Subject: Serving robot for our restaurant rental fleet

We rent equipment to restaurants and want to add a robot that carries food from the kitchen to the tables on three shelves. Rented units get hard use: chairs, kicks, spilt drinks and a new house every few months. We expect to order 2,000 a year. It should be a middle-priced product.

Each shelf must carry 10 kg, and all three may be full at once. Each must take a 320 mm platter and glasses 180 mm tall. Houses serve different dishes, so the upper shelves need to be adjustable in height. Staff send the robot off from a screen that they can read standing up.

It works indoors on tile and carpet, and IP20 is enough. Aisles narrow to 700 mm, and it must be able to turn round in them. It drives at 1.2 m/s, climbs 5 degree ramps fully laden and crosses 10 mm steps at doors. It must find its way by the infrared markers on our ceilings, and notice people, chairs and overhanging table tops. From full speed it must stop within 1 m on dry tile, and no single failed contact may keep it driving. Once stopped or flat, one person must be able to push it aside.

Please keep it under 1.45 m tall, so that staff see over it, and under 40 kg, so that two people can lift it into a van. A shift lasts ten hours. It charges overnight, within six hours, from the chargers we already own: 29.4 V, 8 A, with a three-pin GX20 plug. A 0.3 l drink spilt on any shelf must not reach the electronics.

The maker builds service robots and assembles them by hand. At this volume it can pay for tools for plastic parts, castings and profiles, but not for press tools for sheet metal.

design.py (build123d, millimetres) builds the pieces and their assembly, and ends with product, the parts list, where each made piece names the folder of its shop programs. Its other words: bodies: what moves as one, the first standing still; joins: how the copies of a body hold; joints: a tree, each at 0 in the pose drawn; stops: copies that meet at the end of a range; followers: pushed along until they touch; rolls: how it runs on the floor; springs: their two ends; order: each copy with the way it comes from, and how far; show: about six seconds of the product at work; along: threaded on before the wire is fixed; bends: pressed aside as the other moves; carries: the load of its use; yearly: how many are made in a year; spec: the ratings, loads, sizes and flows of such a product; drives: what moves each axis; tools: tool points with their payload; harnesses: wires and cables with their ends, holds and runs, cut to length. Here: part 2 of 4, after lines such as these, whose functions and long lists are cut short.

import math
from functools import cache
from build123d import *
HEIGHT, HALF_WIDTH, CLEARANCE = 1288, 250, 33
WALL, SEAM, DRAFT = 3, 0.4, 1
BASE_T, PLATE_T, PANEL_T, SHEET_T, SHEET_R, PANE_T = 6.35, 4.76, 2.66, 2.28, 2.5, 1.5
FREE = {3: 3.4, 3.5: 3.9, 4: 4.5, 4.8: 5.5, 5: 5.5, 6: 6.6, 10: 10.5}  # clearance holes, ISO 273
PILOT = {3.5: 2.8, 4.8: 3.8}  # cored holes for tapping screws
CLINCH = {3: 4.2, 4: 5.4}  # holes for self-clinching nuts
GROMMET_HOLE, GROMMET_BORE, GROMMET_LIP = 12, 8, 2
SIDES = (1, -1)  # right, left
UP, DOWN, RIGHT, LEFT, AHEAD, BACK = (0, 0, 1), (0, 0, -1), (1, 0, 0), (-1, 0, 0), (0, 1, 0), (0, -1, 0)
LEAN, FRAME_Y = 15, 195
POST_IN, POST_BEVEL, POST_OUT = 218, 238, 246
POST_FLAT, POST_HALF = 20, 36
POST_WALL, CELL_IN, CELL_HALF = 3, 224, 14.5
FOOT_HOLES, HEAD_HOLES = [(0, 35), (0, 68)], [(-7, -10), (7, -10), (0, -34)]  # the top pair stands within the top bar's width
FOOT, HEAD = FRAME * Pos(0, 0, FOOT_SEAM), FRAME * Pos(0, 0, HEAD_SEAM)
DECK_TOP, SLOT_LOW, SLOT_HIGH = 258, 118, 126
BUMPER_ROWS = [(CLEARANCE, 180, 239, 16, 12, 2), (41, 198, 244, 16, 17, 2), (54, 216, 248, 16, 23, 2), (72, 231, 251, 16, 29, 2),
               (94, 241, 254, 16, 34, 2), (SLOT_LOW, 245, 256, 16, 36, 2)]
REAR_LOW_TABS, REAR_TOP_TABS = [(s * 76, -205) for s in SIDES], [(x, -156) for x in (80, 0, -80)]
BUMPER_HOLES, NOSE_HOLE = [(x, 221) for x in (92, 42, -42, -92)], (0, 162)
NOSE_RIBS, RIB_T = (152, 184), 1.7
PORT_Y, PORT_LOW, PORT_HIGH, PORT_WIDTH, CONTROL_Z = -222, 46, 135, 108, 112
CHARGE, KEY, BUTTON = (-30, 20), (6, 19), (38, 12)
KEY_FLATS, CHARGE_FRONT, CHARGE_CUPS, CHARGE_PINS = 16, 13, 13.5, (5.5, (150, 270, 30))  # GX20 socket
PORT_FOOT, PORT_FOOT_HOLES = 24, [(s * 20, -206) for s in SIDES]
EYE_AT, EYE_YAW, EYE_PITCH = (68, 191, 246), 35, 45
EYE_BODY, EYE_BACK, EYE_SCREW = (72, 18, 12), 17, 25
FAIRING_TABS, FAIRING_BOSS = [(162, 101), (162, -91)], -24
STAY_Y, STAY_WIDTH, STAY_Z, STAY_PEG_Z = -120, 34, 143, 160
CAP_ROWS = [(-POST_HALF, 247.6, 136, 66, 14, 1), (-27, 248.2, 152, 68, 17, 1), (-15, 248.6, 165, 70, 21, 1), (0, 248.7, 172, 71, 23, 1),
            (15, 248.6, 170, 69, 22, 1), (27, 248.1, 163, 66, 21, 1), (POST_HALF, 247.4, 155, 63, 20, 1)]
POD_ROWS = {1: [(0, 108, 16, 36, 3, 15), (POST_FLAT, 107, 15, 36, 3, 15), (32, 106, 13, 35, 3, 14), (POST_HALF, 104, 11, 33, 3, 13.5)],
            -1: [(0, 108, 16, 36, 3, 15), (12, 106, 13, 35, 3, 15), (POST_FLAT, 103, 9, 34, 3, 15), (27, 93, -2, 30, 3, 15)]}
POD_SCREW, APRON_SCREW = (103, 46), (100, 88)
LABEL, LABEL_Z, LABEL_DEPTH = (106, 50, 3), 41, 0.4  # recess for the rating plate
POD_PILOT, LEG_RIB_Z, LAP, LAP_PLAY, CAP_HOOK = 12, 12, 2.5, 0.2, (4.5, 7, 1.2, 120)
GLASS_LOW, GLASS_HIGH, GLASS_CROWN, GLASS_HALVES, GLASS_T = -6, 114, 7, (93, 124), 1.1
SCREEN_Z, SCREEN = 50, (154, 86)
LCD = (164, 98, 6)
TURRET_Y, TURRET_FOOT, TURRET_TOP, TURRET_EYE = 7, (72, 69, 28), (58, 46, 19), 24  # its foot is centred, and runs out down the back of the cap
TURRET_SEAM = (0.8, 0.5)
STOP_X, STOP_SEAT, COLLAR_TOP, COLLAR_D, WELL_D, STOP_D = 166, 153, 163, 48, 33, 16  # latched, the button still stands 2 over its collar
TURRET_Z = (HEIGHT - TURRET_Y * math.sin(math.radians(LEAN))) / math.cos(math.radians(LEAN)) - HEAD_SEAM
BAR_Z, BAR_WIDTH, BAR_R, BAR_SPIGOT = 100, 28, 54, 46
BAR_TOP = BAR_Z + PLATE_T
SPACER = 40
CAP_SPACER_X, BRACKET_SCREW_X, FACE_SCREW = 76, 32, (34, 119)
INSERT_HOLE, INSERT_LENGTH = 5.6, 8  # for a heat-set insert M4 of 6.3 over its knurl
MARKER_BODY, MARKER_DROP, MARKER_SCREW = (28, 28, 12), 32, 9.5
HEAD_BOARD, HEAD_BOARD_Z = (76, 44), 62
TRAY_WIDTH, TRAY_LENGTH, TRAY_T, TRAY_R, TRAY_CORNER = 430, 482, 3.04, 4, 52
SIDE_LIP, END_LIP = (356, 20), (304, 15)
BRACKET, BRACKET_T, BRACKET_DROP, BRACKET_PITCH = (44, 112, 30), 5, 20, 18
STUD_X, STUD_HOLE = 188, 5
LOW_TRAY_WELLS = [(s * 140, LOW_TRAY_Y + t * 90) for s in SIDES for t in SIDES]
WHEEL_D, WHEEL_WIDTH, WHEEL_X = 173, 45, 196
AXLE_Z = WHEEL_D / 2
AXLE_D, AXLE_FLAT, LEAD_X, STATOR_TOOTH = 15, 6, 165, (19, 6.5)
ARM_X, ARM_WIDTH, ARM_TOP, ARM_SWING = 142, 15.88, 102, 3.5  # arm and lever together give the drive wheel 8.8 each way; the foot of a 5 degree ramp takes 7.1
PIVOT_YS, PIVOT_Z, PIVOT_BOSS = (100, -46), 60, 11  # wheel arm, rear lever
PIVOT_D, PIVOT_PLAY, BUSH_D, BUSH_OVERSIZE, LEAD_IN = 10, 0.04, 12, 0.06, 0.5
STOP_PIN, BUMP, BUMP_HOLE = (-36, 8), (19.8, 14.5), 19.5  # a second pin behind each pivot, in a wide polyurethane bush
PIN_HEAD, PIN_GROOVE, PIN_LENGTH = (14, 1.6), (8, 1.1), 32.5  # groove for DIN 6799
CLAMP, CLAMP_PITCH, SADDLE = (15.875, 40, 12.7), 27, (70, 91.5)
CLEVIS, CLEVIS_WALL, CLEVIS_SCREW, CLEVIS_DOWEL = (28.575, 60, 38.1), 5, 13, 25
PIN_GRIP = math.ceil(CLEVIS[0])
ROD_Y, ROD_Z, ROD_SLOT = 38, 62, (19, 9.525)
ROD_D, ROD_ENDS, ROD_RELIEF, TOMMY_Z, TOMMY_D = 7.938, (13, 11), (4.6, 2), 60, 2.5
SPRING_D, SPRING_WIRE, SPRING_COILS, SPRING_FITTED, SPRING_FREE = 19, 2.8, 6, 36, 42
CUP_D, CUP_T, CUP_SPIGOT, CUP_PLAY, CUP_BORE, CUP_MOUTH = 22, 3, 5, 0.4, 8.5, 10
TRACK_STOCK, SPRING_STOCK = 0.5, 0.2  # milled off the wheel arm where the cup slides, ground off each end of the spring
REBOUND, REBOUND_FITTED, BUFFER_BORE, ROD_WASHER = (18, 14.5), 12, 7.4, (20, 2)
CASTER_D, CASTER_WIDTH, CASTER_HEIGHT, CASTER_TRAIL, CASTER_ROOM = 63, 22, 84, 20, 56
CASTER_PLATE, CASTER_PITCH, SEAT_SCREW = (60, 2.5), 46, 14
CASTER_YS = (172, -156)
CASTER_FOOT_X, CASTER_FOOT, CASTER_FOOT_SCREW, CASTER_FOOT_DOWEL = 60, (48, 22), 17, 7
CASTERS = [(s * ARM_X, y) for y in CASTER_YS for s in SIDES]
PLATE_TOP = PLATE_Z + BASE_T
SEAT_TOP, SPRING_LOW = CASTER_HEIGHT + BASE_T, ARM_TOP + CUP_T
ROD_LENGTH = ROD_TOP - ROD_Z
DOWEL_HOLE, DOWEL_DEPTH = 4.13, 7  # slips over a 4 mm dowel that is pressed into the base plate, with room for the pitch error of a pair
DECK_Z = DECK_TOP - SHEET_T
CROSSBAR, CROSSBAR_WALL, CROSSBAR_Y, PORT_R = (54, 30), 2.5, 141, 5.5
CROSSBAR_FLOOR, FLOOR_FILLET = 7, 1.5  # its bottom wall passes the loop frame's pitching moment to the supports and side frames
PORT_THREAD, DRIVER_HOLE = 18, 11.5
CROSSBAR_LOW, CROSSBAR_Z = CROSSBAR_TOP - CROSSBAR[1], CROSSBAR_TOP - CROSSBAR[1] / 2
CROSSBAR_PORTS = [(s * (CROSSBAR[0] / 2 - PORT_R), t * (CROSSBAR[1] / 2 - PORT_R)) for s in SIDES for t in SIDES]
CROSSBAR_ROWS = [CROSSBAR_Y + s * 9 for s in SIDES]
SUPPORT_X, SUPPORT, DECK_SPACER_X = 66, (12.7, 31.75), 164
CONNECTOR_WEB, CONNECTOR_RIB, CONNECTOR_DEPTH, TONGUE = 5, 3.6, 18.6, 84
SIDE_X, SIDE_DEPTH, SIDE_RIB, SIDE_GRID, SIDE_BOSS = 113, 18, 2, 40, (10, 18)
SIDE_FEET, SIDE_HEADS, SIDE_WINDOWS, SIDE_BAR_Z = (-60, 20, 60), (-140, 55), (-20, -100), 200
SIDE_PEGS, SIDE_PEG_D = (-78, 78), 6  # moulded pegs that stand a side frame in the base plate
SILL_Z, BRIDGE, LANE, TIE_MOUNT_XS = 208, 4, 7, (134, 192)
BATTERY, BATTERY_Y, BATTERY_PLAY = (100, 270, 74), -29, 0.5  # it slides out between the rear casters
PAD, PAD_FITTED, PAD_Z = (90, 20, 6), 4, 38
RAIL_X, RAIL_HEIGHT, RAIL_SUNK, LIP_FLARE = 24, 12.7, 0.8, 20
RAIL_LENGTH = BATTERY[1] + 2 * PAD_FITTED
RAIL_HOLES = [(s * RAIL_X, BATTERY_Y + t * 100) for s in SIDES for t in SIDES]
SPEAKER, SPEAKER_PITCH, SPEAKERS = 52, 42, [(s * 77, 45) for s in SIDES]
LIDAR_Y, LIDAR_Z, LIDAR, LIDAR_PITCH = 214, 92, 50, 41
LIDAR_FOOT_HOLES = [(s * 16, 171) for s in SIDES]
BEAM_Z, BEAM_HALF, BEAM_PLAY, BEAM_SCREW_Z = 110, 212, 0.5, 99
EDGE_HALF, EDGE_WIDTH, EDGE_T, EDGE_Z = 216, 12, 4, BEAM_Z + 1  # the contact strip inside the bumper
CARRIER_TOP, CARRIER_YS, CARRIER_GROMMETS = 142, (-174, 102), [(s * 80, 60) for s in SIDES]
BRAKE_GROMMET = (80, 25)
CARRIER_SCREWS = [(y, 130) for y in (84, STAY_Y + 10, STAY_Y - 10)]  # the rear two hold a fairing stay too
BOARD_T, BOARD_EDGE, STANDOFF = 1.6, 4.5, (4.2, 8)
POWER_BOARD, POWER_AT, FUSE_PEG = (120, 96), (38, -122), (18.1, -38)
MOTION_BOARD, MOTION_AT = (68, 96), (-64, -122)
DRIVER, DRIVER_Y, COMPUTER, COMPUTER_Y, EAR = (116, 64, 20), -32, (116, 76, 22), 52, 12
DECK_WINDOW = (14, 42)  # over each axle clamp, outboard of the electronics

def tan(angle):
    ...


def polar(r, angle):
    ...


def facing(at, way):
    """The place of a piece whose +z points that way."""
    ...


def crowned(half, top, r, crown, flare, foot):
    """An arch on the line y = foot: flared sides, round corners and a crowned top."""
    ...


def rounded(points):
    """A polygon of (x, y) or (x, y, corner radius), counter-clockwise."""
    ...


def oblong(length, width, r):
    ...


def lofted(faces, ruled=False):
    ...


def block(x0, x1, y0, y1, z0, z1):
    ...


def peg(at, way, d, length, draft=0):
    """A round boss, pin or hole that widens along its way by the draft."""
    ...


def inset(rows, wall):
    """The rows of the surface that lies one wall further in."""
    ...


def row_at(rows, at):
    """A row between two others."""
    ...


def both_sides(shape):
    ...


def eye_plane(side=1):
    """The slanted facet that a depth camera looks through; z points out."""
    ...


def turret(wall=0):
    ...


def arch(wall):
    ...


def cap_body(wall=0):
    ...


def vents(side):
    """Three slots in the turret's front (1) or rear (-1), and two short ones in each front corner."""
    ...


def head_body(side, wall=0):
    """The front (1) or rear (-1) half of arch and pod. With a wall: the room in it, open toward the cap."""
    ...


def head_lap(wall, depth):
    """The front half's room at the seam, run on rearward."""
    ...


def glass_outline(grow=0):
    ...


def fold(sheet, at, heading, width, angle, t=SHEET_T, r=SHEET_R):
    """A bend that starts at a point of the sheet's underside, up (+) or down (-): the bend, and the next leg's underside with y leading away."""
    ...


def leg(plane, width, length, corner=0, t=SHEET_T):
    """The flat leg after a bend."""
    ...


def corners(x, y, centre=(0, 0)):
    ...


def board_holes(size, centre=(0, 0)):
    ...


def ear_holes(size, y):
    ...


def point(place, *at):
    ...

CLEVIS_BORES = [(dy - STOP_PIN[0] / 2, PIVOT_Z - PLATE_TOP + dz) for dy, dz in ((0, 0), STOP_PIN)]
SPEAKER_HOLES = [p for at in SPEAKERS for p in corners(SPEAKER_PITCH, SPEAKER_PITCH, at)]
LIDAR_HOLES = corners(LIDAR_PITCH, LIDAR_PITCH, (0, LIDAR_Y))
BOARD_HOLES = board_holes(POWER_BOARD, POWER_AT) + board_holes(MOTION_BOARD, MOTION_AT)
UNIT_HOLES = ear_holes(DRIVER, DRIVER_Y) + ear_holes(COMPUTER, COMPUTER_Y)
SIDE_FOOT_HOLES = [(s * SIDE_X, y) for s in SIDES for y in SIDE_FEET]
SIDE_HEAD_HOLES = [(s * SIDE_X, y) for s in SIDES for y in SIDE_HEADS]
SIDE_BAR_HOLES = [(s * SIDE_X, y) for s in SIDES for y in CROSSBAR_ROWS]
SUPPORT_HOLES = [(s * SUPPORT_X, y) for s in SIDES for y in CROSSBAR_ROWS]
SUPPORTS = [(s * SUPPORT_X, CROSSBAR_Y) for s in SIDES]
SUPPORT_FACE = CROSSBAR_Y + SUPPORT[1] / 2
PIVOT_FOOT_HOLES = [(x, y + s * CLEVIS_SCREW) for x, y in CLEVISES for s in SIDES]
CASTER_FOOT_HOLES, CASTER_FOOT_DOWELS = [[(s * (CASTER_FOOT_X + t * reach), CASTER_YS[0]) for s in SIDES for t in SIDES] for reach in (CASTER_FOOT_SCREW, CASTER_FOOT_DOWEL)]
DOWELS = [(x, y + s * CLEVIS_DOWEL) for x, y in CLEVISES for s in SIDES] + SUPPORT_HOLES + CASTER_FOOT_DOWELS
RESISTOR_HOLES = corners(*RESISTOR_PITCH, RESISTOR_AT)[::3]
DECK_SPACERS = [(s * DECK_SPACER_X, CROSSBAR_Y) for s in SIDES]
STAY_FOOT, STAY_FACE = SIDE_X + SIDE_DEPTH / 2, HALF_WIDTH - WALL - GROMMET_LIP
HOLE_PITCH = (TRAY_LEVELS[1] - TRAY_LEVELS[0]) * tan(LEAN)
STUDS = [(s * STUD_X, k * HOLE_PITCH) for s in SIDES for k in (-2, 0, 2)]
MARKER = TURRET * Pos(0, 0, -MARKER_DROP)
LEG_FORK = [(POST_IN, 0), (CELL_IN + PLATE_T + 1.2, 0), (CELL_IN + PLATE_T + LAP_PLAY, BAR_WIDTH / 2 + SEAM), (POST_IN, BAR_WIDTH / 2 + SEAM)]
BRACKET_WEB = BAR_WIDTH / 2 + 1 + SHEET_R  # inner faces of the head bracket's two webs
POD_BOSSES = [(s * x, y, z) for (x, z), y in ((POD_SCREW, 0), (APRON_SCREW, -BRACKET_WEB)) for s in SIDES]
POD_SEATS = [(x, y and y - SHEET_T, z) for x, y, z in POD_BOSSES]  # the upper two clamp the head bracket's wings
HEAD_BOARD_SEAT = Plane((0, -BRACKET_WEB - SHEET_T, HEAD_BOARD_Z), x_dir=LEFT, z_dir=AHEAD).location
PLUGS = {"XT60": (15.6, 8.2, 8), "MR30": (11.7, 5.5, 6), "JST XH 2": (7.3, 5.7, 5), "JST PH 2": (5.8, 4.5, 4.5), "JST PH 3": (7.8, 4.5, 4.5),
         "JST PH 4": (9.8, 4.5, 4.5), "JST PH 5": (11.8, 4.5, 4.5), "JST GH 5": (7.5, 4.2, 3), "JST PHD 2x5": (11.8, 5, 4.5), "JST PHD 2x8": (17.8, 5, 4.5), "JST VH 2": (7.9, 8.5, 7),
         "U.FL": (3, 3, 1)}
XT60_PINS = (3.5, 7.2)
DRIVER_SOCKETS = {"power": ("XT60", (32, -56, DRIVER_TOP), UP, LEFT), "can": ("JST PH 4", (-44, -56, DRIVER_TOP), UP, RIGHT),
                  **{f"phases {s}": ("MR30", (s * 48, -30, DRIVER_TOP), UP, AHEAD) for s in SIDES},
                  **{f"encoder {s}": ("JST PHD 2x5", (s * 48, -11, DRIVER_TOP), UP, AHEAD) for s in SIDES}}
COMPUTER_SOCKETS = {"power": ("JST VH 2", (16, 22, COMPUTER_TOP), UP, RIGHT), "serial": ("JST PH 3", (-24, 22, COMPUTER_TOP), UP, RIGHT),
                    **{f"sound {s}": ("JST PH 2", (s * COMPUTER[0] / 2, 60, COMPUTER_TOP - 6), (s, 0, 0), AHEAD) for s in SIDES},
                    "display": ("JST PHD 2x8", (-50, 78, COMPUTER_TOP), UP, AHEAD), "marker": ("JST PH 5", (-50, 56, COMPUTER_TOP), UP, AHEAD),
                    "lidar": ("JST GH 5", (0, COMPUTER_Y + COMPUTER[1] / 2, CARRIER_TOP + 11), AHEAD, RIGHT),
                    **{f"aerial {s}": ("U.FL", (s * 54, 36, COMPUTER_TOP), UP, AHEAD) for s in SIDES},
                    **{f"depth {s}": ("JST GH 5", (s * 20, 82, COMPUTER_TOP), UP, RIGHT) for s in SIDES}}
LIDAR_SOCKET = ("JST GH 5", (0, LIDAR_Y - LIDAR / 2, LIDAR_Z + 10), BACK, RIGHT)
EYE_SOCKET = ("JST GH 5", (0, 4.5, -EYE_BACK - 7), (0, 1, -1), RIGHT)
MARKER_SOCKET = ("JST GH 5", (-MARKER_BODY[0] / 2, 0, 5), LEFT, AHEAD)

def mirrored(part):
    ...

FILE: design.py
@cache
def make_right_connector(cast=False):
    """Joins an end of the crossbar to the cell of an upright."""
    side, half = Plane.YZ.offset(CELL_IN), CELL_HALF - 0.3
    pad = Pos(*point(FOOT.inverse(), 0, CROSSBAR_Y, CROSSBAR_Z)[1:]) * Rot(0, 0, -LEAN)
    edge = [(8, -114), (half + 2.5, -45), (half + 2.5, 0), (half, 0), (half, TONGUE - 4), (half - 2, TONGUE)]
    with BuildPart() as connector:
        with BuildSketch(side):
            add(pad * rounded([(-28, -16, 5), (28, -16, 5), (28, 16, 5), (0, 62), (-31, 54)]))
        extrude(amount=CONNECTOR_WEB, taper=2)
        with BuildSketch(side):
            outline = edge + [(-y, z) for y, z in edge[::-1]]
            Polygon(*[(y, z or (POST_HALF - y) * tan(LEAN)) for y, z in outline], align=None)  # level shoulders under the upright
        extrude(amount=CONNECTOR_DEPTH, taper=1.2)
        with BuildSketch(side.offset(CONNECTOR_DEPTH)):
            add(rounded([(-4.8, -110, 3), (4.8, -110, 3), (half - 1, -47, 3), (1 - half, -47, 3)]))
            with Locations((0, FAIRING_BOSS)):
                RectangleRounded(2 * (half + 2.5 - CONNECTOR_RIB), 39, 3)
            for low, high in ((-1, 18), (21, 50), (53, TONGUE - 4)):
                with Locations((0, (low + high) / 2)):
                    RectangleRounded(2 * (half - CONNECTOR_RIB), high - low, 3)
        extrude(amount=CONNECTOR_WEB - CONNECTOR_DEPTH, taper=2.5, mode=Mode.SUBTRACT)
        fillet(connector.edges(Select.LAST).group_by(Axis.X)[0], 1)
        add([peg((CELL_IN + 15, y, z), LEFT, 12, 11, 2.5) for y, z in FOOT_HOLES])
        add([peg((CELL_IN, y, z), RIGHT, *((3.8, 15, 2) if cast else (6, 15))) for y, z in FOOT_HOLES], mode=Mode.SUBTRACT)
        add([peg((CELL_IN, *point(pad, *port)[:2]), RIGHT, FREE[6], CONNECTOR_WEB, 2) for port in CROSSBAR_PORTS], mode=Mode.SUBTRACT)
        add(peg((CELL_IN, 0, FAIRING_BOSS), RIGHT, FREE[3.5], CONNECTOR_WEB, 2), mode=Mode.SUBTRACT)
    return connector.part


def make_left_connector(cast=False):
    return mirrored(make_right_connector(cast))


def make_top_bar():
    """The bent crossbar inside the arch."""
    sheet = Plane.XY.offset(BAR_Z)
    with BuildPart() as bar:
        with BuildSketch(sheet):
            Rectangle(2 * (CELL_IN - BAR_R), BAR_WIDTH)
            for x, d in ((CAP_SPACER_X, FREE[4]), (BRACKET_SCREW_X, 4)):
                with GridLocations(2 * x, 0, 2, 1):
                    Circle(d / 2, mode=Mode.SUBTRACT)
        extrude(amount=PLATE_T)
        for s in SIDES:
            bend, down = fold(sheet, (s * (CELL_IN - BAR_R), 0), 90 - 90 * s, BAR_WIDTH, -90, PLATE_T, BAR_R)
            add([bend, leg(down, BAR_WIDTH, BAR_Z - BAR_R + BAR_SPIGOT, 5, PLATE_T)])
            add([peg((s * CELL_IN, y, z), (s, 0, 0), 4, PLATE_T) for y, z in HEAD_HOLES], mode=Mode.SUBTRACT)
    return bar.part


def make_tray():
    turn = TRAY_T + TRAY_R
    x, y = TRAY_WIDTH / 2 - turn, TRAY_LENGTH / 2 - turn
    with BuildPart() as tray:
        with BuildSketch():
            RectangleRounded(2 * x, 2 * y, TRAY_CORNER)
            with Locations(*STUDS):
                Circle(2, mode=Mode.SUBTRACT)
        extrude(amount=TRAY_T)
        for at, heading, (length, height) in (((x, 0), 0, SIDE_LIP), ((-x, 0), 180, SIDE_LIP), ((0, y), 90, END_LIP), ((0, -y), 270, END_LIP)):
            bend, lip = fold(Plane.XY, at, heading, length, 90, TRAY_T, TRAY_R)
            add([bend, leg(lip, length, height - turn, 4, TRAY_T)])
    return tray.part


def tray_bracket_section():
    reach, _, drop = BRACKET
    return Plane.XZ * rounded([(0, 0, 1), (-reach, 0, 1), (-reach, -BRACKET_T, 2), (-BRACKET_T, -BRACKET_T, 6), (-BRACKET_T, -drop, 2), (0, -drop, 1)])


def make_tray_bracket():
    with BuildPart() as bracket:
        extrude(tray_bracket_section(), amount=BRACKET[1] / 2, both=True)
        with Locations(*[facing((-BRACKET_T, s * BRACKET_PITCH / 2, -BRACKET_DROP), LEFT) for s in SIDES]):
            CounterSinkHole(FREE[5] / 2, 5.6, depth=BRACKET_T, counter_sink_angle=90)  # ISO 10642; the cones keep the tray from tilting
        add([peg((STUD_X - POST_IN, k * HOLE_PITCH, 0), DOWN, STUD_HOLE, BRACKET_T) for k in range(-2, 3)], mode=Mode.SUBTRACT)
    return bracket.part


# ---------------------------------------------------------------- head
def cap_holes():
    return [peg((0, TURRET_Y, TURRET_Z - 10), UP, TURRET_EYE, 20, 2), peg((STOP_X, 0, STOP_SEAT - WALL), UP, STOP_D + 0.2, WALL)]


def cap_hook():
    """A rib down the cap's right leg, whose end hooks into the upright's cell."""
    wall, (width, length, tip, height) = POST_OUT - POST_WALL - LAP_PLAY, CAP_HOOK
    grown = (height + length) * tan(0.55)
    with BuildPart() as rib:
        with BuildSketch(Plane.XZ):
            with Locations((wall - width - grown, SEAM)):
                Rectangle(20, height, align=Align.MIN)
            add(crowned(*row_at(inset(CAP_ROWS, WALL / 2), 0)[1:], 0), mode=Mode.INTERSECT)
            Polygon((wall - width, -length), (wall - 1.5, -length), (wall, SEAM), (wall - width - grown, SEAM), align=None)
            Polygon((wall - width, -length), (wall - width - grown, height), (POST_IN, -length), align=None, mode=Mode.SUBTRACT)
        extrude(amount=WALL, both=True)
        with BuildSketch(Plane.YZ):
            Polygon((-tip / 2, -length), (tip / 2, -length), (tip / 2 + grown, height), (-tip / 2 - grown, height), align=None)
        extrude(amount=HALF_WIDTH, mode=Mode.INTERSECT)
    return rib.part


def make_arch_cap():
    with BuildPart() as cap:
        add(cap_body())
        add(turret(-TURRET_SEAM[0]) & arch(-TURRET_SEAM[1]))  # the seam round the turret is a step, which draws
        add(cap_body(WALL), mode=Mode.SUBTRACT)
        add(both_sides(cap_hook()))
        for s in SIDES:
            add(peg((s * CAP_SPACER_X, 0, BAR_TOP + SPACER), UP, 2 * INSERT_HOLE, 21.5, 0.5))
            add(peg((s * CAP_SPACER_X, 0, BAR_TOP + SPACER), UP, INSERT_HOLE + 0.05, 19, -0.5), mode=Mode.SUBTRACT)
        add([*cap_holes(), *vents(1), *vents(-1)], mode=Mode.SUBTRACT)
    return cap.part


def make_marker_window():
    with BuildPart() as pane:
        Cylinder(TURRET_EYE / 2 + 5, PANE_T, align=(Align.CENTER, Align.CENTER, Align.MIN))
    return pane.part


def leg_ribs(side):
    """They fork over the edges of the top bar's legs, and steady a half of the arch there."""
    rib = lofted([Plane.XZ.offset(-side * (BAR_WIDTH / 4 + h)) * Pos(CELL_IN + 2.5, LEG_RIB_Z) * Face.make_rect(15 + 2 * h * tan(DRAFT), RIB_T + 2 * h * tan(DRAFT))
                  for h in (0, 28)], ruled=True)
    return both_sides(rib.cut(Pos(0, 0, LEG_RIB_Z - WALL) * Solid.extrude(rounded([(x, side * y) for x, y in LEG_FORK]), (0, 0, 2 * WALL))))


def make_head_front():
    face = Plane.XZ.offset(-POST_HALF)
    bosses = POD_BOSSES + [(s * FACE_SCREW[0], BRACKET_WEB + SHEET_T, FACE_SCREW[1]) for s in SIDES]
    with BuildPart() as shell:
        add(head_body(1))
        add(head_body(1, WALL).cut(*leg_ribs(1)), mode=Mode.SUBTRACT)
        add(head_lap((WALL + LAP_PLAY) / 2, LAP).cut(head_lap(WALL - LAP_PLAY, LAP)))  # tongue
        for x, y, z in bosses:
            add(peg((x, y, z), AHEAD, 7, POST_HALF - WALL - y + 0.5, 3 if y < 0 else 0.6))
            add(peg((x, y, z), AHEAD, PILOT[3.5] + 0.1, POD_PILOT, -0.6), mode=Mode.SUBTRACT)
        add([peg((x, y + POD_PILOT + 2, z), AHEAD, 3.8, POST_HALF - y, 4 if y < 0 else 0.6) for x, y, z in POD_BOSSES], mode=Mode.SUBTRACT)  # cored from under the glass
        extrude(face * glass_outline(0.3), amount=GLASS_T, dir=BACK, mode=Mode.SUBTRACT)
        with BuildSketch(face):
            with Locations((0, SCREEN_Z)):
                RectangleRounded(LCD[0] + 2, LCD[1] + 2, 2)
        extrude(amount=WALL, mode=Mode.SUBTRACT)
    return shell.part


def screw_well(x, y, z, wall=0):
    """A sunk screw seat in the back of the pod."""
    return peg((x, y + wall - WALL, z), BACK, 7.4 + 1.5 * wall, POD_ROWS[-1][-1][0] + y - WALL + wall, DRAFT)


def make_head_back():
    with BuildPart() as shell:
        add(head_body(-1))
        add(head_body(-1, WALL).cut(*leg_ribs(-1)), mode=Mode.SUBTRACT)
        add(head_lap((WALL - LAP_PLAY) / 2, LAP + SEAM), mode=Mode.SUBTRACT)  # rebate for the front half's tongue
        add([screw_well(*at, WALL) & head_body(-1, WALL / 2) for at in POD_SEATS])
        add([screw_well(*at) for at in POD_SEATS], mode=Mode.SUBTRACT)
        add([peg(at, BACK, FREE[3.5], WALL) for at in POD_SEATS], mode=Mode.SUBTRACT)
        with BuildSketch(Plane.XZ.offset(POD_ROWS[-1][-1][0]) * Pos(0, LABEL_Z)):
            RectangleRounded(*LABEL)
        extrude(amount=-LABEL_DEPTH, taper=5, mode=Mode.SUBTRACT)
    return shell.part


def make_head_bracket():
    """Sits on the top bar; carries the pod, the marker camera and the head board."""
    sheet, width, half = Plane.XY.offset(BAR_TOP), HEAD_BOARD[0] + 8, BRACKET_WEB - SHEET_R
    turn, (_, y, z) = SHEET_T + SHEET_R, point(MARKER, 0, 0, 0)
    rise = z - (BRACKET_WEB + SHEET_T - y) * tan(LEAN) - turn * tan((90 - LEAN) / 2) - BAR_TOP - turn
    with BuildPart() as bracket:
        with BuildSketch(sheet):
            Rectangle(width, 2 * half)
            with GridLocations(2 * BRACKET_SCREW_X, 0, 2, 1):
                Circle(FREE[4] / 2, mode=Mode.SUBTRACT)
        extrude(amount=SHEET_T)
        bend, web = fold(sheet, (0, half), 90, width, 90)
        add([bend, leg(web, width, rise, 8)])
        bend, shelf = fold(web, (0, rise), 90, MARKER_BODY[0] + 2, 90 - LEAN)
        add([bend, leg(shelf, MARKER_BODY[0] + 2, MARKER_BODY[1] + 5, 3)])
        bend, apron = fold(sheet, (0, -half), 270, width, -90)
        add(bend)
        with BuildSketch(apron):  # two wings reach the pod's upper screws
            tip, drop = APRON_SCREW[0] + 6, BAR_TOP - SHEET_R - APRON_SCREW[1]
            edge = [(width / 2, 0), (width / 2, drop - 9, 3), (tip, drop - 7, 5), (tip, drop + 7, 5), (width / 2, drop + 52, 8)]
            add(rounded([*edge, *[(-x, *rest) for x, *rest in edge[::-1]]]))
            with Locations(*[(s * APRON_SCREW[0], drop) for s in SIDES]):
                Circle(FREE[4] / 2, mode=Mode.SUBTRACT)
        extrude(amount=SHEET_T)
        for s in SIDES:
            add(peg((s * FACE_SCREW[0], BRACKET_WEB, FACE_SCREW[1]), AHEAD, FREE[3.5], SHEET_T), mode=Mode.SUBTRACT)
            add(MARKER * peg((s * MARKER_SCREW, s * MARKER_SCREW, 0), DOWN, CLINCH[3], SHEET_T), mode=Mode.SUBTRACT)
        add([HEAD_BOARD_SEAT * peg((*hole, 0), UP, STANDOFF[0], SHEET_T) for hole in board_holes(HEAD_BOARD)], mode=Mode.SUBTRACT)
    return bracket.part


# ---------------------------------------------------------------- chassis
def make_base_plate():
    holes = {3: SPEAKER_HOLES + RESISTOR_HOLES, FREE[4.8]: SIDE_FOOT_HOLES, 6: PIVOT_FOOT_HOLES, FREE[6]: SUPPORTS + CASTER_FOOT_HOLES,
             SIDE_PEG_D + 0.2: [(s * SIDE_X, y) for s in SIDES for y in SIDE_PEGS[:1]],
             4: DOWELS + RAIL_HOLES + PORT_FOOT_HOLES + LIDAR_FOOT_HOLES + REAR_LOW_TABS + BUMPER_HOLES + [(s * x, y) for s in SIDES for x, y in FAIRING_TABS]}
    with BuildPart() as plate:
        with BuildSketch() as outline:
            add(crowned(176, 235, 24, 13, 0, 0))
            add(Rot(0, 0, 180) * crowned(176, 218, 54, 10, 0, 0))
            with GridLocations(2 * WHEEL_X, 0, 2, 1):
                Rectangle(WHEEL_WIDTH + 8, 2 * WHEEL_D, mode=Mode.SUBTRACT)
            for x, y in CASTERS:  # open corners: the casters come off from below
                SlotCenterPoint((x + math.copysign(30, x), y + math.copysign(30, y)), (x, y), 2 * CASTER_ROOM, mode=Mode.SUBTRACT)
            fillet(outline.vertices().filter_by(lambda corner: abs(corner.X) > SIDE_X), 4)
            for d, places in holes.items():
                with Locations(*places):
                    Circle(d / 2, mode=Mode.SUBTRACT)
            with Locations(*[(s * SIDE_X, SIDE_PEGS[1]) for s in SIDES]):
                SlotOverall(SIDE_PEG_D + 2, SIDE_PEG_D + 0.2, rotation=90, mode=Mode.SUBTRACT)
            with Locations(*SPEAKERS):
                with GridLocations(0, 12, 1, 3):
                    SlotOverall(32, 7, mode=Mode.SUBTRACT)  # sound holes
        extrude(amount=BASE_T)
    return plate.part


def make_side_frame():
    """Ribbed on both faces, so that one moulding serves left and right. Drawn flat: x is the robot's y, y its height."""
    low, shelf, top, half = PLATE_TOP + 0.5, CROSSBAR_LOW - 0.5, DECK_Z - 0.5, SIDE_DEPTH / 2
    outline = rounded([(-86, low, 4), (86, low, 4), (86, 119, 4), (162, 119, 4), (162, shelf, 4), (68, shelf, 4), (68, top, 4),
                       (-161, top, 4), (-161, 119, 4), (-86, 119, 4)])
    bosses = [((y, PLATE_TOP, 0), AHEAD) for y in SIDE_FEET] + [((y, DECK_Z, 0), BACK) for y in SIDE_HEADS] + [((y, CROSSBAR_LOW, 0), BACK) for y in CROSSBAR_ROWS]
    with BuildPart() as frame:
        extrude(outline, amount=half, taper=DRAFT)
        with BuildSketch(Plane.XY.offset(half)):
            add(outline)
            offset(amount=-2.6)
            with Locations(*[(k * SIDE_GRID, 150) for k in (-3, -2, -1, 0, 1, 3)]):
                Rectangle(SIDE_RIB, 300, mode=Mode.SUBTRACT)
            with Locations(*[(0, SIDE_BAR_Z - k * SIDE_GRID) for k in range(4)]):
                Rectangle(400, SIDE_RIB, mode=Mode.SUBTRACT)
        extrude(amount=WALL / 2 - half, taper=DRAFT, mode=Mode.SUBTRACT)
        with BuildSketch():  # cable windows; their sills take edge clips
            with Locations(*[(y, SILL_Z) for y in SIDE_WINDOWS]):
                RectangleRounded(SIDE_GRID - 6, SIDE_GRID - 11, 3, align=(Align.CENTER, Align.MIN))
        extrude(amount=half, mode=Mode.SUBTRACT)
        add([peg((*at, half), DOWN, 9.5, half, DRAFT) for at in CARRIER_SCREWS])
        add([peg((*at, 0), UP, FREE[4], half, DRAFT) for at in CARRIER_SCREWS], mode=Mode.SUBTRACT)
        mirror(about=Plane.XY)
        add([peg(at, way, *SIDE_BOSS) for at, way in bosses])
        add([facing((y, low + 1, 0), BACK) * pin_body(SIDE_PEG_D, BASE_T + 1) for y in SIDE_PEGS])
        add([peg(at, way, PILOT[4.8] + 0.1, SIDE_BOSS[1] - WALL, -0.6) for at, way in bosses], mode=Mode.SUBTRACT)
    return frame.part


def crossbar_section():
    """A tube with a thick floor, and a screw port in each corner."""
    floor = CROSSBAR_FLOOR - CROSSBAR[1] / 2
    with BuildSketch() as section:
        RectangleRounded(*CROSSBAR, PORT_R)
        with Locations((0, floor)):
            Rectangle(CROSSBAR[0] - 2 * CROSSBAR_WALL, CROSSBAR[1] - CROSSBAR_WALL - CROSSBAR_FLOOR, align=(Align.CENTER, Align.MIN), mode=Mode.SUBTRACT)
        for y, z in CROSSBAR_PORTS:
            with Locations((y, z)):
                Circle(PORT_R - 0.2)
                Circle(2.5, mode=Mode.SUBTRACT)
                Rectangle(7, 2.2, rotation=math.degrees(math.atan2(-z / abs(z), -y / abs(y))), align=(Align.MIN, Align.CENTER), mode=Mode.SUBTRACT)
        fillet(section.vertices().sort_by_distance((0, floor, 0))[:2], FLOOR_FILLET)
    return Plane.YZ * section.face()


def crossbar_holes():
    """Each screw clamps one wall; a wider hole in the other wall lets screw and driver in."""
    return [((x, y - CROSSBAR_Y, s * CROSSBAR[1] / 2), (0, 0, -s), size, CROSSBAR_WALL if s > 0 else CROSSBAR_FLOOR)
            for d, wall, holes in ((6, -1, SUPPORT_HOLES), (4.8, -1, SIDE_BAR_HOLES), (4, 1, DECK_SPACERS))
            for s, size in ((wall, FREE[d]), (-wall, DRIVER_HOLE)) for x, y in holes]


def make_crossbar():
    with BuildPart() as bar:
        extrude(crossbar_section(), amount=CELL_IN, both=True)
        add([peg((s * CELL_IN, *port), (-s, 0, 0), 6, PORT_THREAD) for s in SIDES for port in CROSSBAR_PORTS], mode=Mode.SUBTRACT)
        add([peg(*hole) for hole in crossbar_holes()], mode=Mode.SUBTRACT)
    return bar.part


def make_crossbar_support():
    """Flat bar. It stands on two dowels, and carries the bumper beam on its front edge."""
    height, rows = CROSSBAR_LOW - PLATE_TOP, [y - CROSSBAR_Y for y in CROSSBAR_ROWS]
    with BuildPart() as support:
        Box(*SUPPORT, height, align=(Align.CENTER, Align.CENTER, Align.MIN))
        add([peg((0, 0, 0), UP, 6, PORT_THREAD), *[peg((0, y, height), DOWN, 6, PORT_THREAD) for y in rows]], mode=Mode.SUBTRACT)
        add([peg((0, y, 0), UP, DOWEL_HOLE, DOWEL_DEPTH) for y in rows], mode=Mode.SUBTRACT)
        add(peg((0, SUPPORT[1] / 2, BEAM_SCREW_Z - PLATE_TOP), BACK, 6, PORT_THREAD), mode=Mode.SUBTRACT)
    return support.part


def make_bumper_beam():
    """Lies close behind the bumper's contact strip, and leads a knock round the lidar into the crossbar's supports."""
    sheet, heel, foot = Plane.XY.offset(BEAM_Z), SUPPORT_FACE + SHEET_T + SHEET_R, 36
    _, half, nose, r, crown, flare = row_at(inset(BUMPER_ROWS, WALL + EDGE_T + BEAM_PLAY), BEAM_Z)
    with BuildPart() as beam:
        with BuildSketch(sheet):
            edge = [(SUPPORT_X + foot / 2, heel), (BEAM_HALF, heel + 38, 5), (BEAM_HALF, nose + 1)]
            add(rounded([*edge, *[(-x, *rest) for x, *rest in edge[::-1]]]))
            add(crowned(half, nose, r, crown, flare, heel - 1), mode=Mode.INTERSECT)
            with Locations((0, LIDAR_Y)):
                Circle(LIDAR / 2 + 2, mode=Mode.SUBTRACT)
        extrude(amount=SHEET_T)
        for s in SIDES:
            bend, flange = fold(sheet, (s * SUPPORT_X, heel), 270, foot, -90)
            add([bend, leg(flange, foot, 17, 4)])
            add(peg((s * SUPPORT_X, SUPPORT_FACE, BEAM_SCREW_Z), AHEAD, FREE[6], SHEET_T), mode=Mode.SUBTRACT)
    return beam.part


def make_battery_rail():
    with BuildPart() as rail:
        Box(RAIL_HEIGHT, RAIL_LENGTH, RAIL_HEIGHT, align=(Align.CENTER, Align.CENTER, Align.MIN))
        add([peg((0, s * RAIL_LENGTH / 2, RAIL_HEIGHT / 2), (0, -s, 0), 5, PORT_THREAD) for s in SIDES], mode=Mode.SUBTRACT)
        with Locations(*[(0, y - BATTERY_Y, RAIL_HEIGHT) for x, y in RAIL_HOLES if x > 0]):
            CounterSinkHole(FREE[4] / 2, 1.12 * 4 + RAIL_SUNK, counter_sink_angle=90)  # ISO 10642, sunk clear of the pack's case
    return rail.part


def make_battery_bracket():
    """Screwed to the rails' ends; three flared lips lead the pack in and reach over its sides and top. Drawn flat: y is its height."""
    inside = BATTERY_PLAY - SHEET_R * tan(45 - LIP_FLARE / 2) - PAD_FITTED * tan(LIP_FLARE) - 1
    side, top = BATTERY[0] / 2 + inside, RAIL_HEIGHT + BATTERY[2] + inside + 0.5
    foot, arm, tongue = RAIL_X + 10, PAD[1] + 4, 40
    edge = [(foot, 1.5, 3), (foot, PAD_Z - arm / 2, 3), (side, PAD_Z - arm / 2), (side, PAD_Z + arm / 2), (tongue / 2, PAD_Z + arm / 2, 6), (tongue / 2, top)]
    with BuildPart() as bracket:
        with BuildSketch():
            add(rounded([*edge, *[(-x, *rest) for x, *rest in edge[::-1]]]))
            with Locations(*[(s * RAIL_X, RAIL_HEIGHT / 2) for s in SIDES]):
                Circle(FREE[5] / 2, mode=Mode.SUBTRACT)
        extrude(amount=SHEET_T)
        for at, heading, width in (((side, PAD_Z), 0, arm), ((-side, PAD_Z), 180, arm), ((0, top), 90, tongue)):
            bend, lip = fold(Plane.XY, at, heading, width, 90 - LIP_FLARE)
            add([bend, leg(lip, width, 18, 4)])
    return bracket.part


def make_fairing_stay():
    """Reaches from a side frame to the free rear corner of a fairing."""
    sheet, turn = Plane.XY.offset(STAY_Z), SHEET_T + SHEET_R
    with BuildPart() as stay:
        add(block(STAY_FOOT + turn, STAY_FACE - turn, -STAY_WIDTH / 2, STAY_WIDTH / 2, STAY_Z, STAY_Z + SHEET_T))
        for x, heading, angle, length in ((STAY_FOOT + turn, 180, -90, 20), (STAY_FACE - turn, 0, 90, 24)):
            bend, flange = fold(sheet, (x, 0), heading, STAY_WIDTH, angle)
            add([bend, leg(flange, STAY_WIDTH, length, 5)])
        add([peg((STAY_FOOT, y - STAY_Y, z), RIGHT, FREE[4], SHEET_T) for y, z in CARRIER_SCREWS[1:]], mode=Mode.SUBTRACT)
        add(peg((STAY_FACE, 0, STAY_PEG_Z), LEFT, GROMMET_HOLE, SHEET_T), mode=Mode.SUBTRACT)
    return stay.part


def make_board_carrier():
    sheet, (rear, front) = Plane.XY.offset(CARRIER_TOP - SHEET_T), CARRIER_YS
    edge = SIDE_X - SIDE_DEPTH / 2
    half, middle = edge - SHEET_T - SHEET_R, (rear + front) / 2
    with BuildPart() as carrier:
        with BuildSketch(sheet):
            with Locations((0, middle)):
                Rectangle(2 * half, front - rear)
            for d, places in ((STANDOFF[0], BOARD_HOLES), (CLINCH[3], UNIT_HOLES), (GROMMET_HOLE, [*CARRIER_GROMMETS, BRAKE_GROMMET])):
                with Locations(*places):
                    Circle(d / 2, mode=Mode.SUBTRACT)
        extrude(amount=SHEET_T)
        for s in SIDES:
            bend, skirt = fold(sheet, (s * half, middle), 90 - 90 * s, front - rear, -90)
            add([bend, leg(skirt, front - rear, 14, 3)])
            add([peg((s * edge, *at), (-s, 0, 0), CLINCH[4], SHEET_T) for at in CARRIER_SCREWS], mode=Mode.SUBTRACT)
    return carrier.part

def make_deck():
    """Roofs the electronics under the low tray. Two wings at its nose carry the depth cameras."""
    sheet, back, slope = Plane.XY.offset(DECK_Z), eye_plane().offset(-EYE_BACK).origin, 90 - EYE_PITCH
    setback, drop, width = (SHEET_R + SHEET_T) * tan(slope / 2), DECK_TOP - back.Z, 2 * EYE_SCREW + 12
    hinge = Vector(back.X, back.Y) - polar(drop / tan(slope) + setback, 90 - EYE_YAW)
    outer, inner = [hinge + polar(s * width / 2, -EYE_YAW) for s in SIDES]
    with BuildPart() as deck:
        with BuildSketch(sheet):
            add(Rot(0, 0, 180) * crowned(178, 174, 42, 15, 0, 0))
            edge = [(178, 0), (178, CROSSBAR_Y + 12, 24), (outer.X + 45, CROSSBAR_Y + 12, 10), (outer.X + 12, outer.Y - 10, 8), (outer.X, outer.Y), (inner.X, inner.Y)]
            add(rounded([*edge, *[(-x, *rest) for x, *rest in edge[::-1]]]))
            for d, places in ((CLINCH[4], [NOSE_HOLE] + REAR_TOP_TABS + LOW_TRAY_WELLS), (FREE[4], DECK_SPACERS), (FREE[4.8], SIDE_HEAD_HOLES)):
                with Locations(*places):
                    Circle(d / 2, mode=Mode.SUBTRACT)
            with GridLocations(2 * ARM_X, 0, 2, 1):
                RectangleRounded(*DECK_WINDOW, 6, mode=Mode.SUBTRACT)
        extrude(amount=SHEET_T)
        for s in SIDES:
            bend, wing = fold(sheet, (s * hinge.X, hinge.Y), 90 - s * EYE_YAW, width, -slope)
            add([bend, leg(wing, width, drop / math.sin(math.radians(slope)) - setback + 11, 3)])
            with BuildSketch(eye_plane(s).offset(-EYE_BACK)):
                RectangleRounded(18, 16, 2)
                with GridLocations(2 * EYE_SCREW, 0, 2, 1):
                    Circle(FREE[3] / 2)
            extrude(amount=-SHEET_T, mode=Mode.SUBTRACT)
    return deck.part


def make_lidar_bracket():
    sheet, turn, width = Plane.XY.offset(PLATE_TOP), SHEET_T + SHEET_R, LIDAR + 2
    heel = LIDAR_Y - LIDAR / 2 - turn - SHEET_R
    with BuildPart() as bracket:
        with BuildSketch(sheet):
            add(rounded([(-width / 2, heel - 19, 3), (width / 2, heel - 19, 3), (width / 2, heel), (-width / 2, heel)]))
            with Locations(*LIDAR_FOOT_HOLES):
                Circle(FREE[4] / 2, mode=Mode.SUBTRACT)
        extrude(amount=SHEET_T)
        rise = LIDAR_Z - PLATE_TOP - 2 * turn
        bend, web = fold(sheet, (0, heel), 90, width, 90)
        add([bend, leg(web, width, rise)])
        bend, shelf = fold(web, (0, rise), 90, width, -90)
        add([bend, leg(shelf, width, LIDAR + 1, 3)])
        add([peg((*at, LIDAR_Z), DOWN, CLINCH[3], SHEET_T) for at in LIDAR_HOLES], mode=Mode.SUBTRACT)
    return bracket.part


def make_port_panel():
    """Stands on the base plate and closes the rear shell's pocket."""
    sheet, turn, half = Plane.XY.offset(PLATE_TOP), 2 * PANEL_T, PORT_WIDTH / 2 + 4
    heel = PORT_Y + turn
    with BuildPart() as panel:
        with BuildSketch(sheet):
            add(rounded([(-half, heel), (half, heel), (half, heel + PORT_FOOT, 3), (-half, heel + PORT_FOOT, 3)]))
            with Locations(*PORT_FOOT_HOLES):
                Circle(FREE[4] / 2, mode=Mode.SUBTRACT)
        extrude(amount=PANEL_T)
        bend, face = fold(sheet, (0, heel), 270, 2 * half, 90, PANEL_T, PANEL_T)
        add([bend, leg(face, 2 * half, PORT_HIGH + 4 - PLATE_TOP - turn, 4, PANEL_T)])
        with BuildSketch(Plane.XZ.offset(-PORT_Y) * Pos(0, CONTROL_Z)):
            with Locations((KEY[0], 0)):
                Circle(KEY[1] / 2 + 0.2)
                Rectangle(KEY_FLATS + 0.4, 2 * KEY[1], mode=Mode.INTERSECT)  # the flats take the key's torque
            for x, d in (CHARGE, BUTTON):
                with Locations((x, 0)):
                    Circle(d / 2 + 0.2)
        extrude(amount=-PANEL_T, mode=Mode.SUBTRACT)
    return panel.part


def bare_board(size):
    with BuildPart() as board:
        with BuildSketch():
            Rectangle(*size)
            with Locations(*board_holes(size)):
                Circle(1.6, mode=Mode.SUBTRACT)
        extrude(amount=BOARD_T)
    return board.part


def make_power_board():
    with BuildPart() as board:
        add(bare_board(POWER_BOARD))
        with Locations(FUSE_PEG):  # locates the main fuse's holder
            Hole(1.2)
    return board.part


def make_motion_board():
    return bare_board(MOTION_BOARD)


def make_head_board():
    return bare_board(HEAD_BOARD)


# ---------------------------------------------------------------- suspension
def pivot_bore(d, length):
    """A reamed bore along z with a lead-in at both ends."""
    r, z = d / 2, length / 2
    return turned((0, -z), (r + LEAD_IN, -z), (r, LEAD_IN - z), (r, z - LEAD_IN), (r + LEAD_IN, z), (0, z))


def lever(outline, pivot):
    """Cut from plate, and bored for its pivot bushes and its bump stop. Drawn flat: x is the robot's y, y its height."""
    with BuildPart() as plate:
        extrude(rounded(outline), amount=ARM_WIDTH / 2, both=True)
        with Locations((pivot, PIVOT_Z)):
            add(pivot_bore(BUSH_D, ARM_WIDTH), mode=Mode.SUBTRACT)
            with Locations(STOP_PIN):
                Hole(BUMP_HOLE / 2)
    return plate.part


def make_wheel_arm(blank=False):
    """Axle saddle behind, a milled track for the spring's cup, low pivot ahead. The blank has stock on the track, and an ear that closes the saddle for reaming."""
    (pivot, _), (low, high), tail, track = PIVOT_YS, SADDLE, CLAMP[1] / 2, ARM_TOP + TRACK_STOCK
    under, knee, keel = ROD_Z + REBOUND_FITTED + ROD_WASHER[1], ROD_Y + 12, PIVOT_Z - PIVOT_BOSS
    ear = [(9, high), (9, high + 6, 3), (-9, high + 6, 3), (-9, high)] if blank else []
    outline = [(-tail, low, 3), (tail, low, 3), (ROD_Y - 12, under, 2), (knee, under, 1.5), (knee + 1, keel + 4, 12), (pivot + PIVOT_BOSS + 1, keel - 0.5, PIVOT_BOSS),
               (pivot + PIVOT_BOSS + 1, PIVOT_Z + 7, PIVOT_BOSS), (ROD_Y + CUP_D, track, 8), (tail + 4, track, 2), (tail + 3, high, 2), *ear, (-tail, high, 1)]
    with BuildPart() as arm:
        add(lever(outline, pivot))
        if not blank:
            split(bisect_by=Plane((0, ARM_TOP, 0), z_dir=BACK))
            add(Pos(0, AXLE_Z) * pivot_bore(AXLE_D, ARM_WIDTH), mode=Mode.SUBTRACT)
            with BuildSketch(Plane((ROD_Y, ARM_TOP, 0), RIGHT, BACK)):
                SlotOverall(*ROD_SLOT)
            extrude(amount=ARM_TOP - under, mode=Mode.SUBTRACT)
            add([peg((s * CLAMP_PITCH / 2, low, 0), AHEAD, 6, ARM_TOP - low) for s in SIDES], mode=Mode.SUBTRACT)
    return arm.part


def make_caster_arm():
    """Stands on two dowels in the base plate, and reaches out over a front caster. Drawn flat: y is its height."""
    (heel, toe), knee, tip = [CASTER_FOOT_X - s * CASTER_FOOT[0] / 2 for s in SIDES], PLATE_TOP + CASTER_FOOT[1], ARM_X + SEAT_SCREW + 8
    outline = [(heel, PLATE_TOP, 1), (toe, PLATE_TOP, 1), (toe, knee, 12), (ARM_X - CASTER_PLATE[0] / 2 - 6, SEAT_TOP, 12), (tip, SEAT_TOP, 1), (tip, ARM_TOP, 4),
               (toe + 6, ARM_TOP, 20), (heel, knee + 2, 8)]
    with BuildPart() as arm:
        extrude(rounded(outline), amount=ARM_WIDTH / 2, both=True)
        for s in SIDES:
            add(peg((ARM_X + s * SEAT_SCREW, SEAT_TOP, 0), AHEAD, 6, ARM_TOP - SEAT_TOP), mode=Mode.SUBTRACT)
            add(peg((CASTER_FOOT_X + s * CASTER_FOOT_SCREW, PLATE_TOP, 0), AHEAD, 6, PORT_THREAD), mode=Mode.SUBTRACT)
            add(peg((CASTER_FOOT_X + s * CASTER_FOOT_DOWEL, PLATE_TOP, 0), AHEAD, DOWEL_HOLE, DOWEL_DEPTH), mode=Mode.SUBTRACT)
    return arm.part


def make_rear_lever():
    """Carries the rear caster; its front arm passes under the axle to the guide rod."""
    (_, pivot), tail, tip, keel = PIVOT_YS, CASTER_YS[1] - SEAT_SCREW - 8, ROD_Y + REBOUND[0] / 2, PIVOT_Z - PIVOT_BOSS
    outline = [(tail, SEAT_TOP, 1), (pivot - 62, SEAT_TOP, 12), (pivot - 47, keel + 4, 12), (pivot, keel), (tip, keel, 3), (tip, ROD_Z, 1),
               (pivot + 22, ROD_Z, 8), (pivot - 56, ARM_TOP, 30), (tail, ARM_TOP, 4)]
    with BuildPart() as arm:
        add(lever(outline, pivot))
        add([peg((y, keel, 0), AHEAD, 6, ARM_TOP - keel) for y in (ROD_Y, CASTER_YS[1] + SEAT_SCREW, CASTER_YS[1] - SEAT_SCREW)], mode=Mode.SUBTRACT)
    return arm.part


def make_caster_seat():
    """Screwed under the end of a caster arm or rear lever, and tapped for a caster's plate."""
    with BuildPart() as seat:
        extrude(oblong(CASTER_PLATE[0], CASTER_PLATE[0], 6), amount=BASE_T)
        with GridLocations(CASTER_PITCH, CASTER_PITCH, 2, 2):
            Hole(3)
        with Locations(*[facing((0, s * SEAT_SCREW, 0), DOWN) for s in SIDES]):
            CounterSinkHole(FREE[6] / 2, 1.12 * 6, counter_sink_angle=90)  # ISO 10642
    return seat.part


def make_axle_clamp():
    with BuildPart() as clamp:
        Box(*CLAMP)
        with GridLocations(0, CLAMP_PITCH, 1, 2):
            Hole(FREE[6] / 2)
    return clamp.part


def make_pivot_clevis():
    """A length of stock channel that holds a lever's pivot pin and stop pin."""
    width, length, height = CLEVIS
    with BuildPart() as clevis:
        Box(*CLEVIS, align=(Align.CENTER, Align.CENTER, Align.MIN))
        add(block(CLEVIS_WALL - width / 2, width / 2 - CLEVIS_WALL, -length, length, CLEVIS_WALL, height), mode=Mode.SUBTRACT)
        add([facing((0, *at), RIGHT) * pivot_bore(PIVOT_D, width) for at in CLEVIS_BORES], mode=Mode.SUBTRACT)
        with Locations(*[(0, s * CLEVIS_SCREW, CLEVIS_WALL) for s in SIDES]):
            CounterSinkHole(FREE[6] / 2, 1.12 * 6, CLEVIS_WALL, 90)  # ISO 10642
        add([peg((0, s * CLEVIS_DOWEL, 0), UP, DOWEL_HOLE, CLEVIS_WALL) for s in SIDES], mode=Mode.SUBTRACT)
    return clevis.part


def turned(*profile):
    """A solid of revolution about z from (radius, z) points."""
    with BuildPart() as part:
        with BuildSketch(Plane.XZ):
            Polygon(*profile, align=None)
        revolve(axis=Axis.Z)
    return part.part


def pin_body(d, length):
    """A plain pin with a lead-in at both ends."""
    return turned((0, 0), (0.4 * d, 0), (d / 2, 0.1 * d), (d / 2, length - 0.1 * d), (0.4 * d, length), (0, length))


def make_pivot_pin():
    r, head, root, groove = (PIVOT_D - PIVOT_PLAY) / 2, PIN_HEAD[0] / 2, PIN_GROOVE[0] / 2, PIN_GRIP
    return turned((0, -PIN_HEAD[1]), (head, -PIN_HEAD[1]), (head, 0), (r, 0), (r, groove), (root, groove), (root, groove + PIN_GROOVE[1]),
                  (r, groove + PIN_GROOVE[1]), (r, PIN_LENGTH - 0.8), (r - 0.8, PIN_LENGTH), (0, PIN_LENGTH))


def make_guide_rod():
    """M6 at both ends; its shoulders set the spring's preload."""
    low, high, r = -ROD_ENDS[0], ROD_LENGTH + ROD_ENDS[1], ROD_D / 2
    with BuildPart() as rod:
        add(turned((0, low), (2.3, low), (3, low + 0.7), (3, 0), (r, 0), (r, ROD_LENGTH), (3, ROD_LENGTH), (3, high - 0.7), (2.3, high), (0, high)))
        add([ring(ROD_D, *ROD_RELIEF, z) for z in (-ROD_RELIEF[1], ROD_LENGTH)], mode=Mode.SUBTRACT)
        add(peg((-ROD_D, 0, TOMMY_Z), RIGHT, TOMMY_D, 2 * ROD_D), mode=Mode.SUBTRACT)  # for the tommy bar that screws it into the rear lever
    return rod.part


def ring(outer, bore, length, z=0):
    return turned((bore / 2, z), (outer / 2, z), (outer / 2, z + length), (bore / 2, z + length))


def make_wheel_spring():
    """24.5 N/mm, with ground ends. Its preload bears the empty robot's share and squeezes the rebound stop."""
    return ring(SPRING_D, SPRING_D - 2 * SPRING_WIRE, SPRING_FITTED, SPRING_STOCK)


def make_spring_cup():
    """Seats an end of the spring and centres it on the rod. The lower one slides on the wheel arm; its bore flares so that the rod can lean."""
    spigot, top = (SPRING_D - CUP_PLAY) / 2 - SPRING_WIRE, CUP_T + CUP_SPIGOT
    with BuildPart() as cup:
        with BuildSketch(Plane.XZ):
            add(rounded([(CUP_BORE / 2, 0), (CUP_D / 2, 0), (CUP_D / 2 - CUP_T * tan(DRAFT), CUP_T), (spigot, CUP_T, 0.2), (spigot - CUP_SPIGOT * tan(2 * DRAFT), top, LEAD_IN),
                         (CUP_MOUTH / 2, top), (CUP_BORE / 2 + 0.05, CUP_T - 1)]))
        revolve(axis=Axis.Z)
    return cup.part


def make_rebound_stop():
    """A soft rubber ring under the wheel arm that works against the spring and damps it. Drawn at its free length."""
    return ring(REBOUND[0], BUFFER_BORE, REBOUND[1])


def make_bump_stop():
    return ring(*BUMP, ARM_WIDTH - 1)


# ---------------------------------------------------------------- bought units
def socket_room(plug, at, out, row):
    width, height, depth = PLUGS[plug]
    return Plane(at, x_dir=row, z_dir=out) * block(-width / 2 - 0.2, width / 2 + 0.2, -height / 2 - 0.2, height / 2 + 0.2, -depth - 0.2, 0)


def make_hub_stator():
    """Fixed axle with its flat and lead collar, spider and 27-slot lamination stack. z points outward."""
    r, end, collar = AXLE_D / 2, ARM_X - ARM_WIDTH / 2 - 2 - WHEEL_X, ARM_X + ARM_WIDTH / 2 - WHEEL_X
    with BuildPart() as stator:
        add(turned((0, end), (r - 1, end), (r, end + 1), (r, collar), (11, collar), (11, -25), (r, -25), (r, -12), (10, -12), (10, -3), (36, -3), (36, -12),
                   (42, -12), (42, 10), (24, 10), (24, 8), (10, 8), (10, 9), (r, 9), (r, 18), (0, 18)))
        with BuildSketch(Plane.XY.offset(-12)):
            with PolarLocations(50, 27):
                Rectangle(*STATOR_TOOTH)
        extrude(amount=22)
        add(block(AXLE_FLAT, r, -r, r, end, collar), mode=Mode.SUBTRACT)
        add(block(0, 13, -9, 9, collar, -25))
    return stator.part


def make_hub_winding():
    with BuildPart() as winding:
        add(ring(112, 86, 28, -15))
        with BuildSketch(Plane.XY.offset(-12)):
            with PolarLocations(50, 27):
                Rectangle(*STATOR_TOOTH)
        extrude(amount=22, mode=Mode.SUBTRACT)
    return winding.part


def make_hub_encoder():
    return ring(60, 20, 4, -7)


def make_hub_rotor():
    return turned((0, 19), (16, 19), (16, 9), (20, 9), (20, 17), (63, 17), (63, -18), (68, -18), (68, 21), (58, 21), (56, 20), (24, 20), (21, 22), (0, 22))


def make_hub_cover():
    return turned((8, -23), (20, -23), (22, -21), (68, -21), (68, -18), (20, -18), (20, -12), (16, -12), (16, -21), (8, -21))


def make_hub_magnets():
    with BuildPart() as magnets:
        add(ring(126, 120.4, 22, -12))
        with PolarLocations(60, 30):  # 15 pole pairs
            Box(5, 1, 30, mode=Mode.SUBTRACT)
    return magnets.part


def make_hub_bearing():
    return ring(32, AXLE_D + 0.06, 9)  # 6002-2RS


def make_hub_tyre():
    r, half = WHEEL_D / 2, WHEEL_WIDTH / 2
    with BuildPart() as tyre:
        revolve(Plane.XZ * rounded([(68, -half), (r, -half, 10), (r, half, 10), (68, half)]), Axis.Z)
    return tyre.part


def make_caster_head():
    side, t = CASTER_PLATE
    with BuildPart() as head:
        with BuildSketch():
            RectangleRounded(side, side, 6)
            with GridLocations(CASTER_PITCH, CASTER_PITCH, 2, 2):
                Circle(FREE[6] / 2, mode=Mode.SUBTRACT)
        extrude(amount=-t)
        add(peg((0, 0, 0), DOWN, 40, 5))
    return head.part


def make_caster_fork():
    axle, half = CASTER_D / 2 - CASTER_HEIGHT, CASTER_WIDTH / 2 + 1.5
    with BuildPart() as fork:
        add(peg((0, 0, -5.1), DOWN, 44, 8))
        with BuildSketch(Plane.YZ.offset(half), Plane.YZ.offset(-half - 2.5)):
            add(rounded([(15, -13), (-16, -13), (-CASTER_TRAIL - 11, axle - 8, 6), (-CASTER_TRAIL + 5, axle - 8, 6)]))
        extrude(amount=2.5)
        add(peg((-half - 4, -CASTER_TRAIL, axle), RIGHT, 8, 2 * half + 8))
    return fork.part


def make_caster_wheel():
    r, half = CASTER_D / 2, CASTER_WIDTH / 2
    with BuildPart() as wheel:
        side = [(half + 1.3, 4.05), (half + 1.3, 9), (half - 3, 10), (half - 3, 21), (half, 22), (half, r, 5)]
        revolve(rounded([*side, *[(-x, *rest) for x, *rest in side[::-1]]]), Axis.X)
    return wheel.part


def make_battery():
    with BuildPart() as battery:
        extrude(oblong(*BATTERY[:2], 4), amount=BATTERY[2])
        chamfer(battery.edges().group_by(Axis.Z)[0] + battery.edges().group_by(Axis.Z)[-1], 1.5)
    return battery.part


def make_battery_pad():
    """Drawn at its free thickness: the pack squeezes it by a third."""
    with BuildPart() as pad:
        extrude(oblong(*PAD[:2], 2), amount=PAD[2])
    return pad.part


def finned_case(size, y, sockets):
    with BuildPart() as case:
        with BuildSketch(Pos(0, y, CARRIER_TOP)):
            RectangleRounded(size[0] + 2 * EAR, size[1], 3)
            with Locations(*ear_holes(size, 0)):
                Circle(FREE[3] / 2, mode=Mode.SUBTRACT)
        extrude(amount=WALL)
        with BuildSketch(Pos(0, y, CARRIER_TOP)):
            RectangleRounded(*size[:2], 3)
        extrude(amount=size[2])
        with BuildSketch(Pos(0, y, CARRIER_TOP + size[2])):
            with GridLocations(6, 0, 13, 1):
                Rectangle(4, size[1] - 34)
        extrude(amount=-6, mode=Mode.SUBTRACT)
        add([socket_room(*socket) for socket in sockets.values()], mode=Mode.SUBTRACT)
    return case.part


def make_servo_driver():
    plug, (x, y, z), *_ = DRIVER_SOCKETS["power"]
    with BuildPart() as driver:
        add(finned_case(DRIVER, DRIVER_Y, DRIVER_SOCKETS))
        add([peg((x + s * XT60_PINS[1] / 2, y, z), DOWN, XT60_PINS[0], PLUGS[plug][2] + 1) for s in SIDES])
    return driver.part


def make_computer():
    return finned_case(COMPUTER, COMPUTER_Y, COMPUTER_SOCKETS)


def make_lidar():
    """Its beam leaves level with the middle of the front slot."""
    beam = (SLOT_LOW + SLOT_HIGH) / 2 - LIDAR_Z
    with BuildPart() as lidar:
        with BuildSketch(Pos(0, LIDAR_Y, LIDAR_Z)):
            RectangleRounded(LIDAR, LIDAR, 4)
            with Locations(*corners(LIDAR_PITCH, LIDAR_PITCH)):
                Circle(FREE[3] / 2, mode=Mode.SUBTRACT)
        extrude(amount=WALL)
        add(Pos(0, LIDAR_Y, LIDAR_Z) * turned((0, 0), (24, 0), (24, beam - 8), (22, beam - 7), (20, beam + 8), (18, beam + 10), (0, beam + 10)))
        add(block(-8, 8, LIDAR_Y - LIDAR / 2, LIDAR_Y, LIDAR_Z, LIDAR_Z + 16))
        add(socket_room(*LIDAR_SOCKET), mode=Mode.SUBTRACT)
    return lidar.part


def make_depth_camera():
    """Drawn behind its facet, which lies at z = 0."""
    _, at, out, row = EYE_SOCKET
    with BuildPart() as camera:
        with BuildSketch(Plane.XY.offset(-EYE_BACK)):
            RectangleRounded(*EYE_BODY[:2], 7)
        extrude(amount=EYE_BODY[2])
        add([peg((x, 0, EYE_BODY[2] - EYE_BACK), DOWN, d, 1.5) for x, d in ((-26, 8), (-9, 10), (12, 7), (26, 8))], mode=Mode.SUBTRACT)
        add([peg((s * EYE_SCREW, 0, -EYE_BACK), UP, 3, 6) for s in SIDES], mode=Mode.SUBTRACT)
        add(Plane(at, x_dir=row, z_dir=out) * block(-6, 6, -3.2, 3.2, -14, 0))
        add(socket_room(*EYE_SOCKET), mode=Mode.SUBTRACT)
    return camera.part


def make_marker_camera():
    with BuildPart() as camera:
        with BuildSketch():
            RectangleRounded(*MARKER_BODY[:2], 3)
            with Locations(*[(s * MARKER_SCREW, s * MARKER_SCREW) for s in SIDES]):
                Circle(FREE[3] / 2, mode=Mode.SUBTRACT)
        extrude(amount=MARKER_BODY[2])
        add(turned((0, 0), (7, 0), (7, 21), (8.5, 21), (8.5, 26), (6, 26), (5, 25), (0, 25)))
        add(socket_room(*MARKER_SOCKET), mode=Mode.SUBTRACT)
    return camera.part


def make_touch_glass():
    with BuildPart() as glass:
        with BuildSketch(Plane.XZ.offset(-POST_HALF)):
            add(glass_outline())
            with Locations((0, SCREEN_Z)):
                Rectangle(*SCREEN, mode=Mode.SUBTRACT)
        extrude(amount=GLASS_T)
    return glass.part
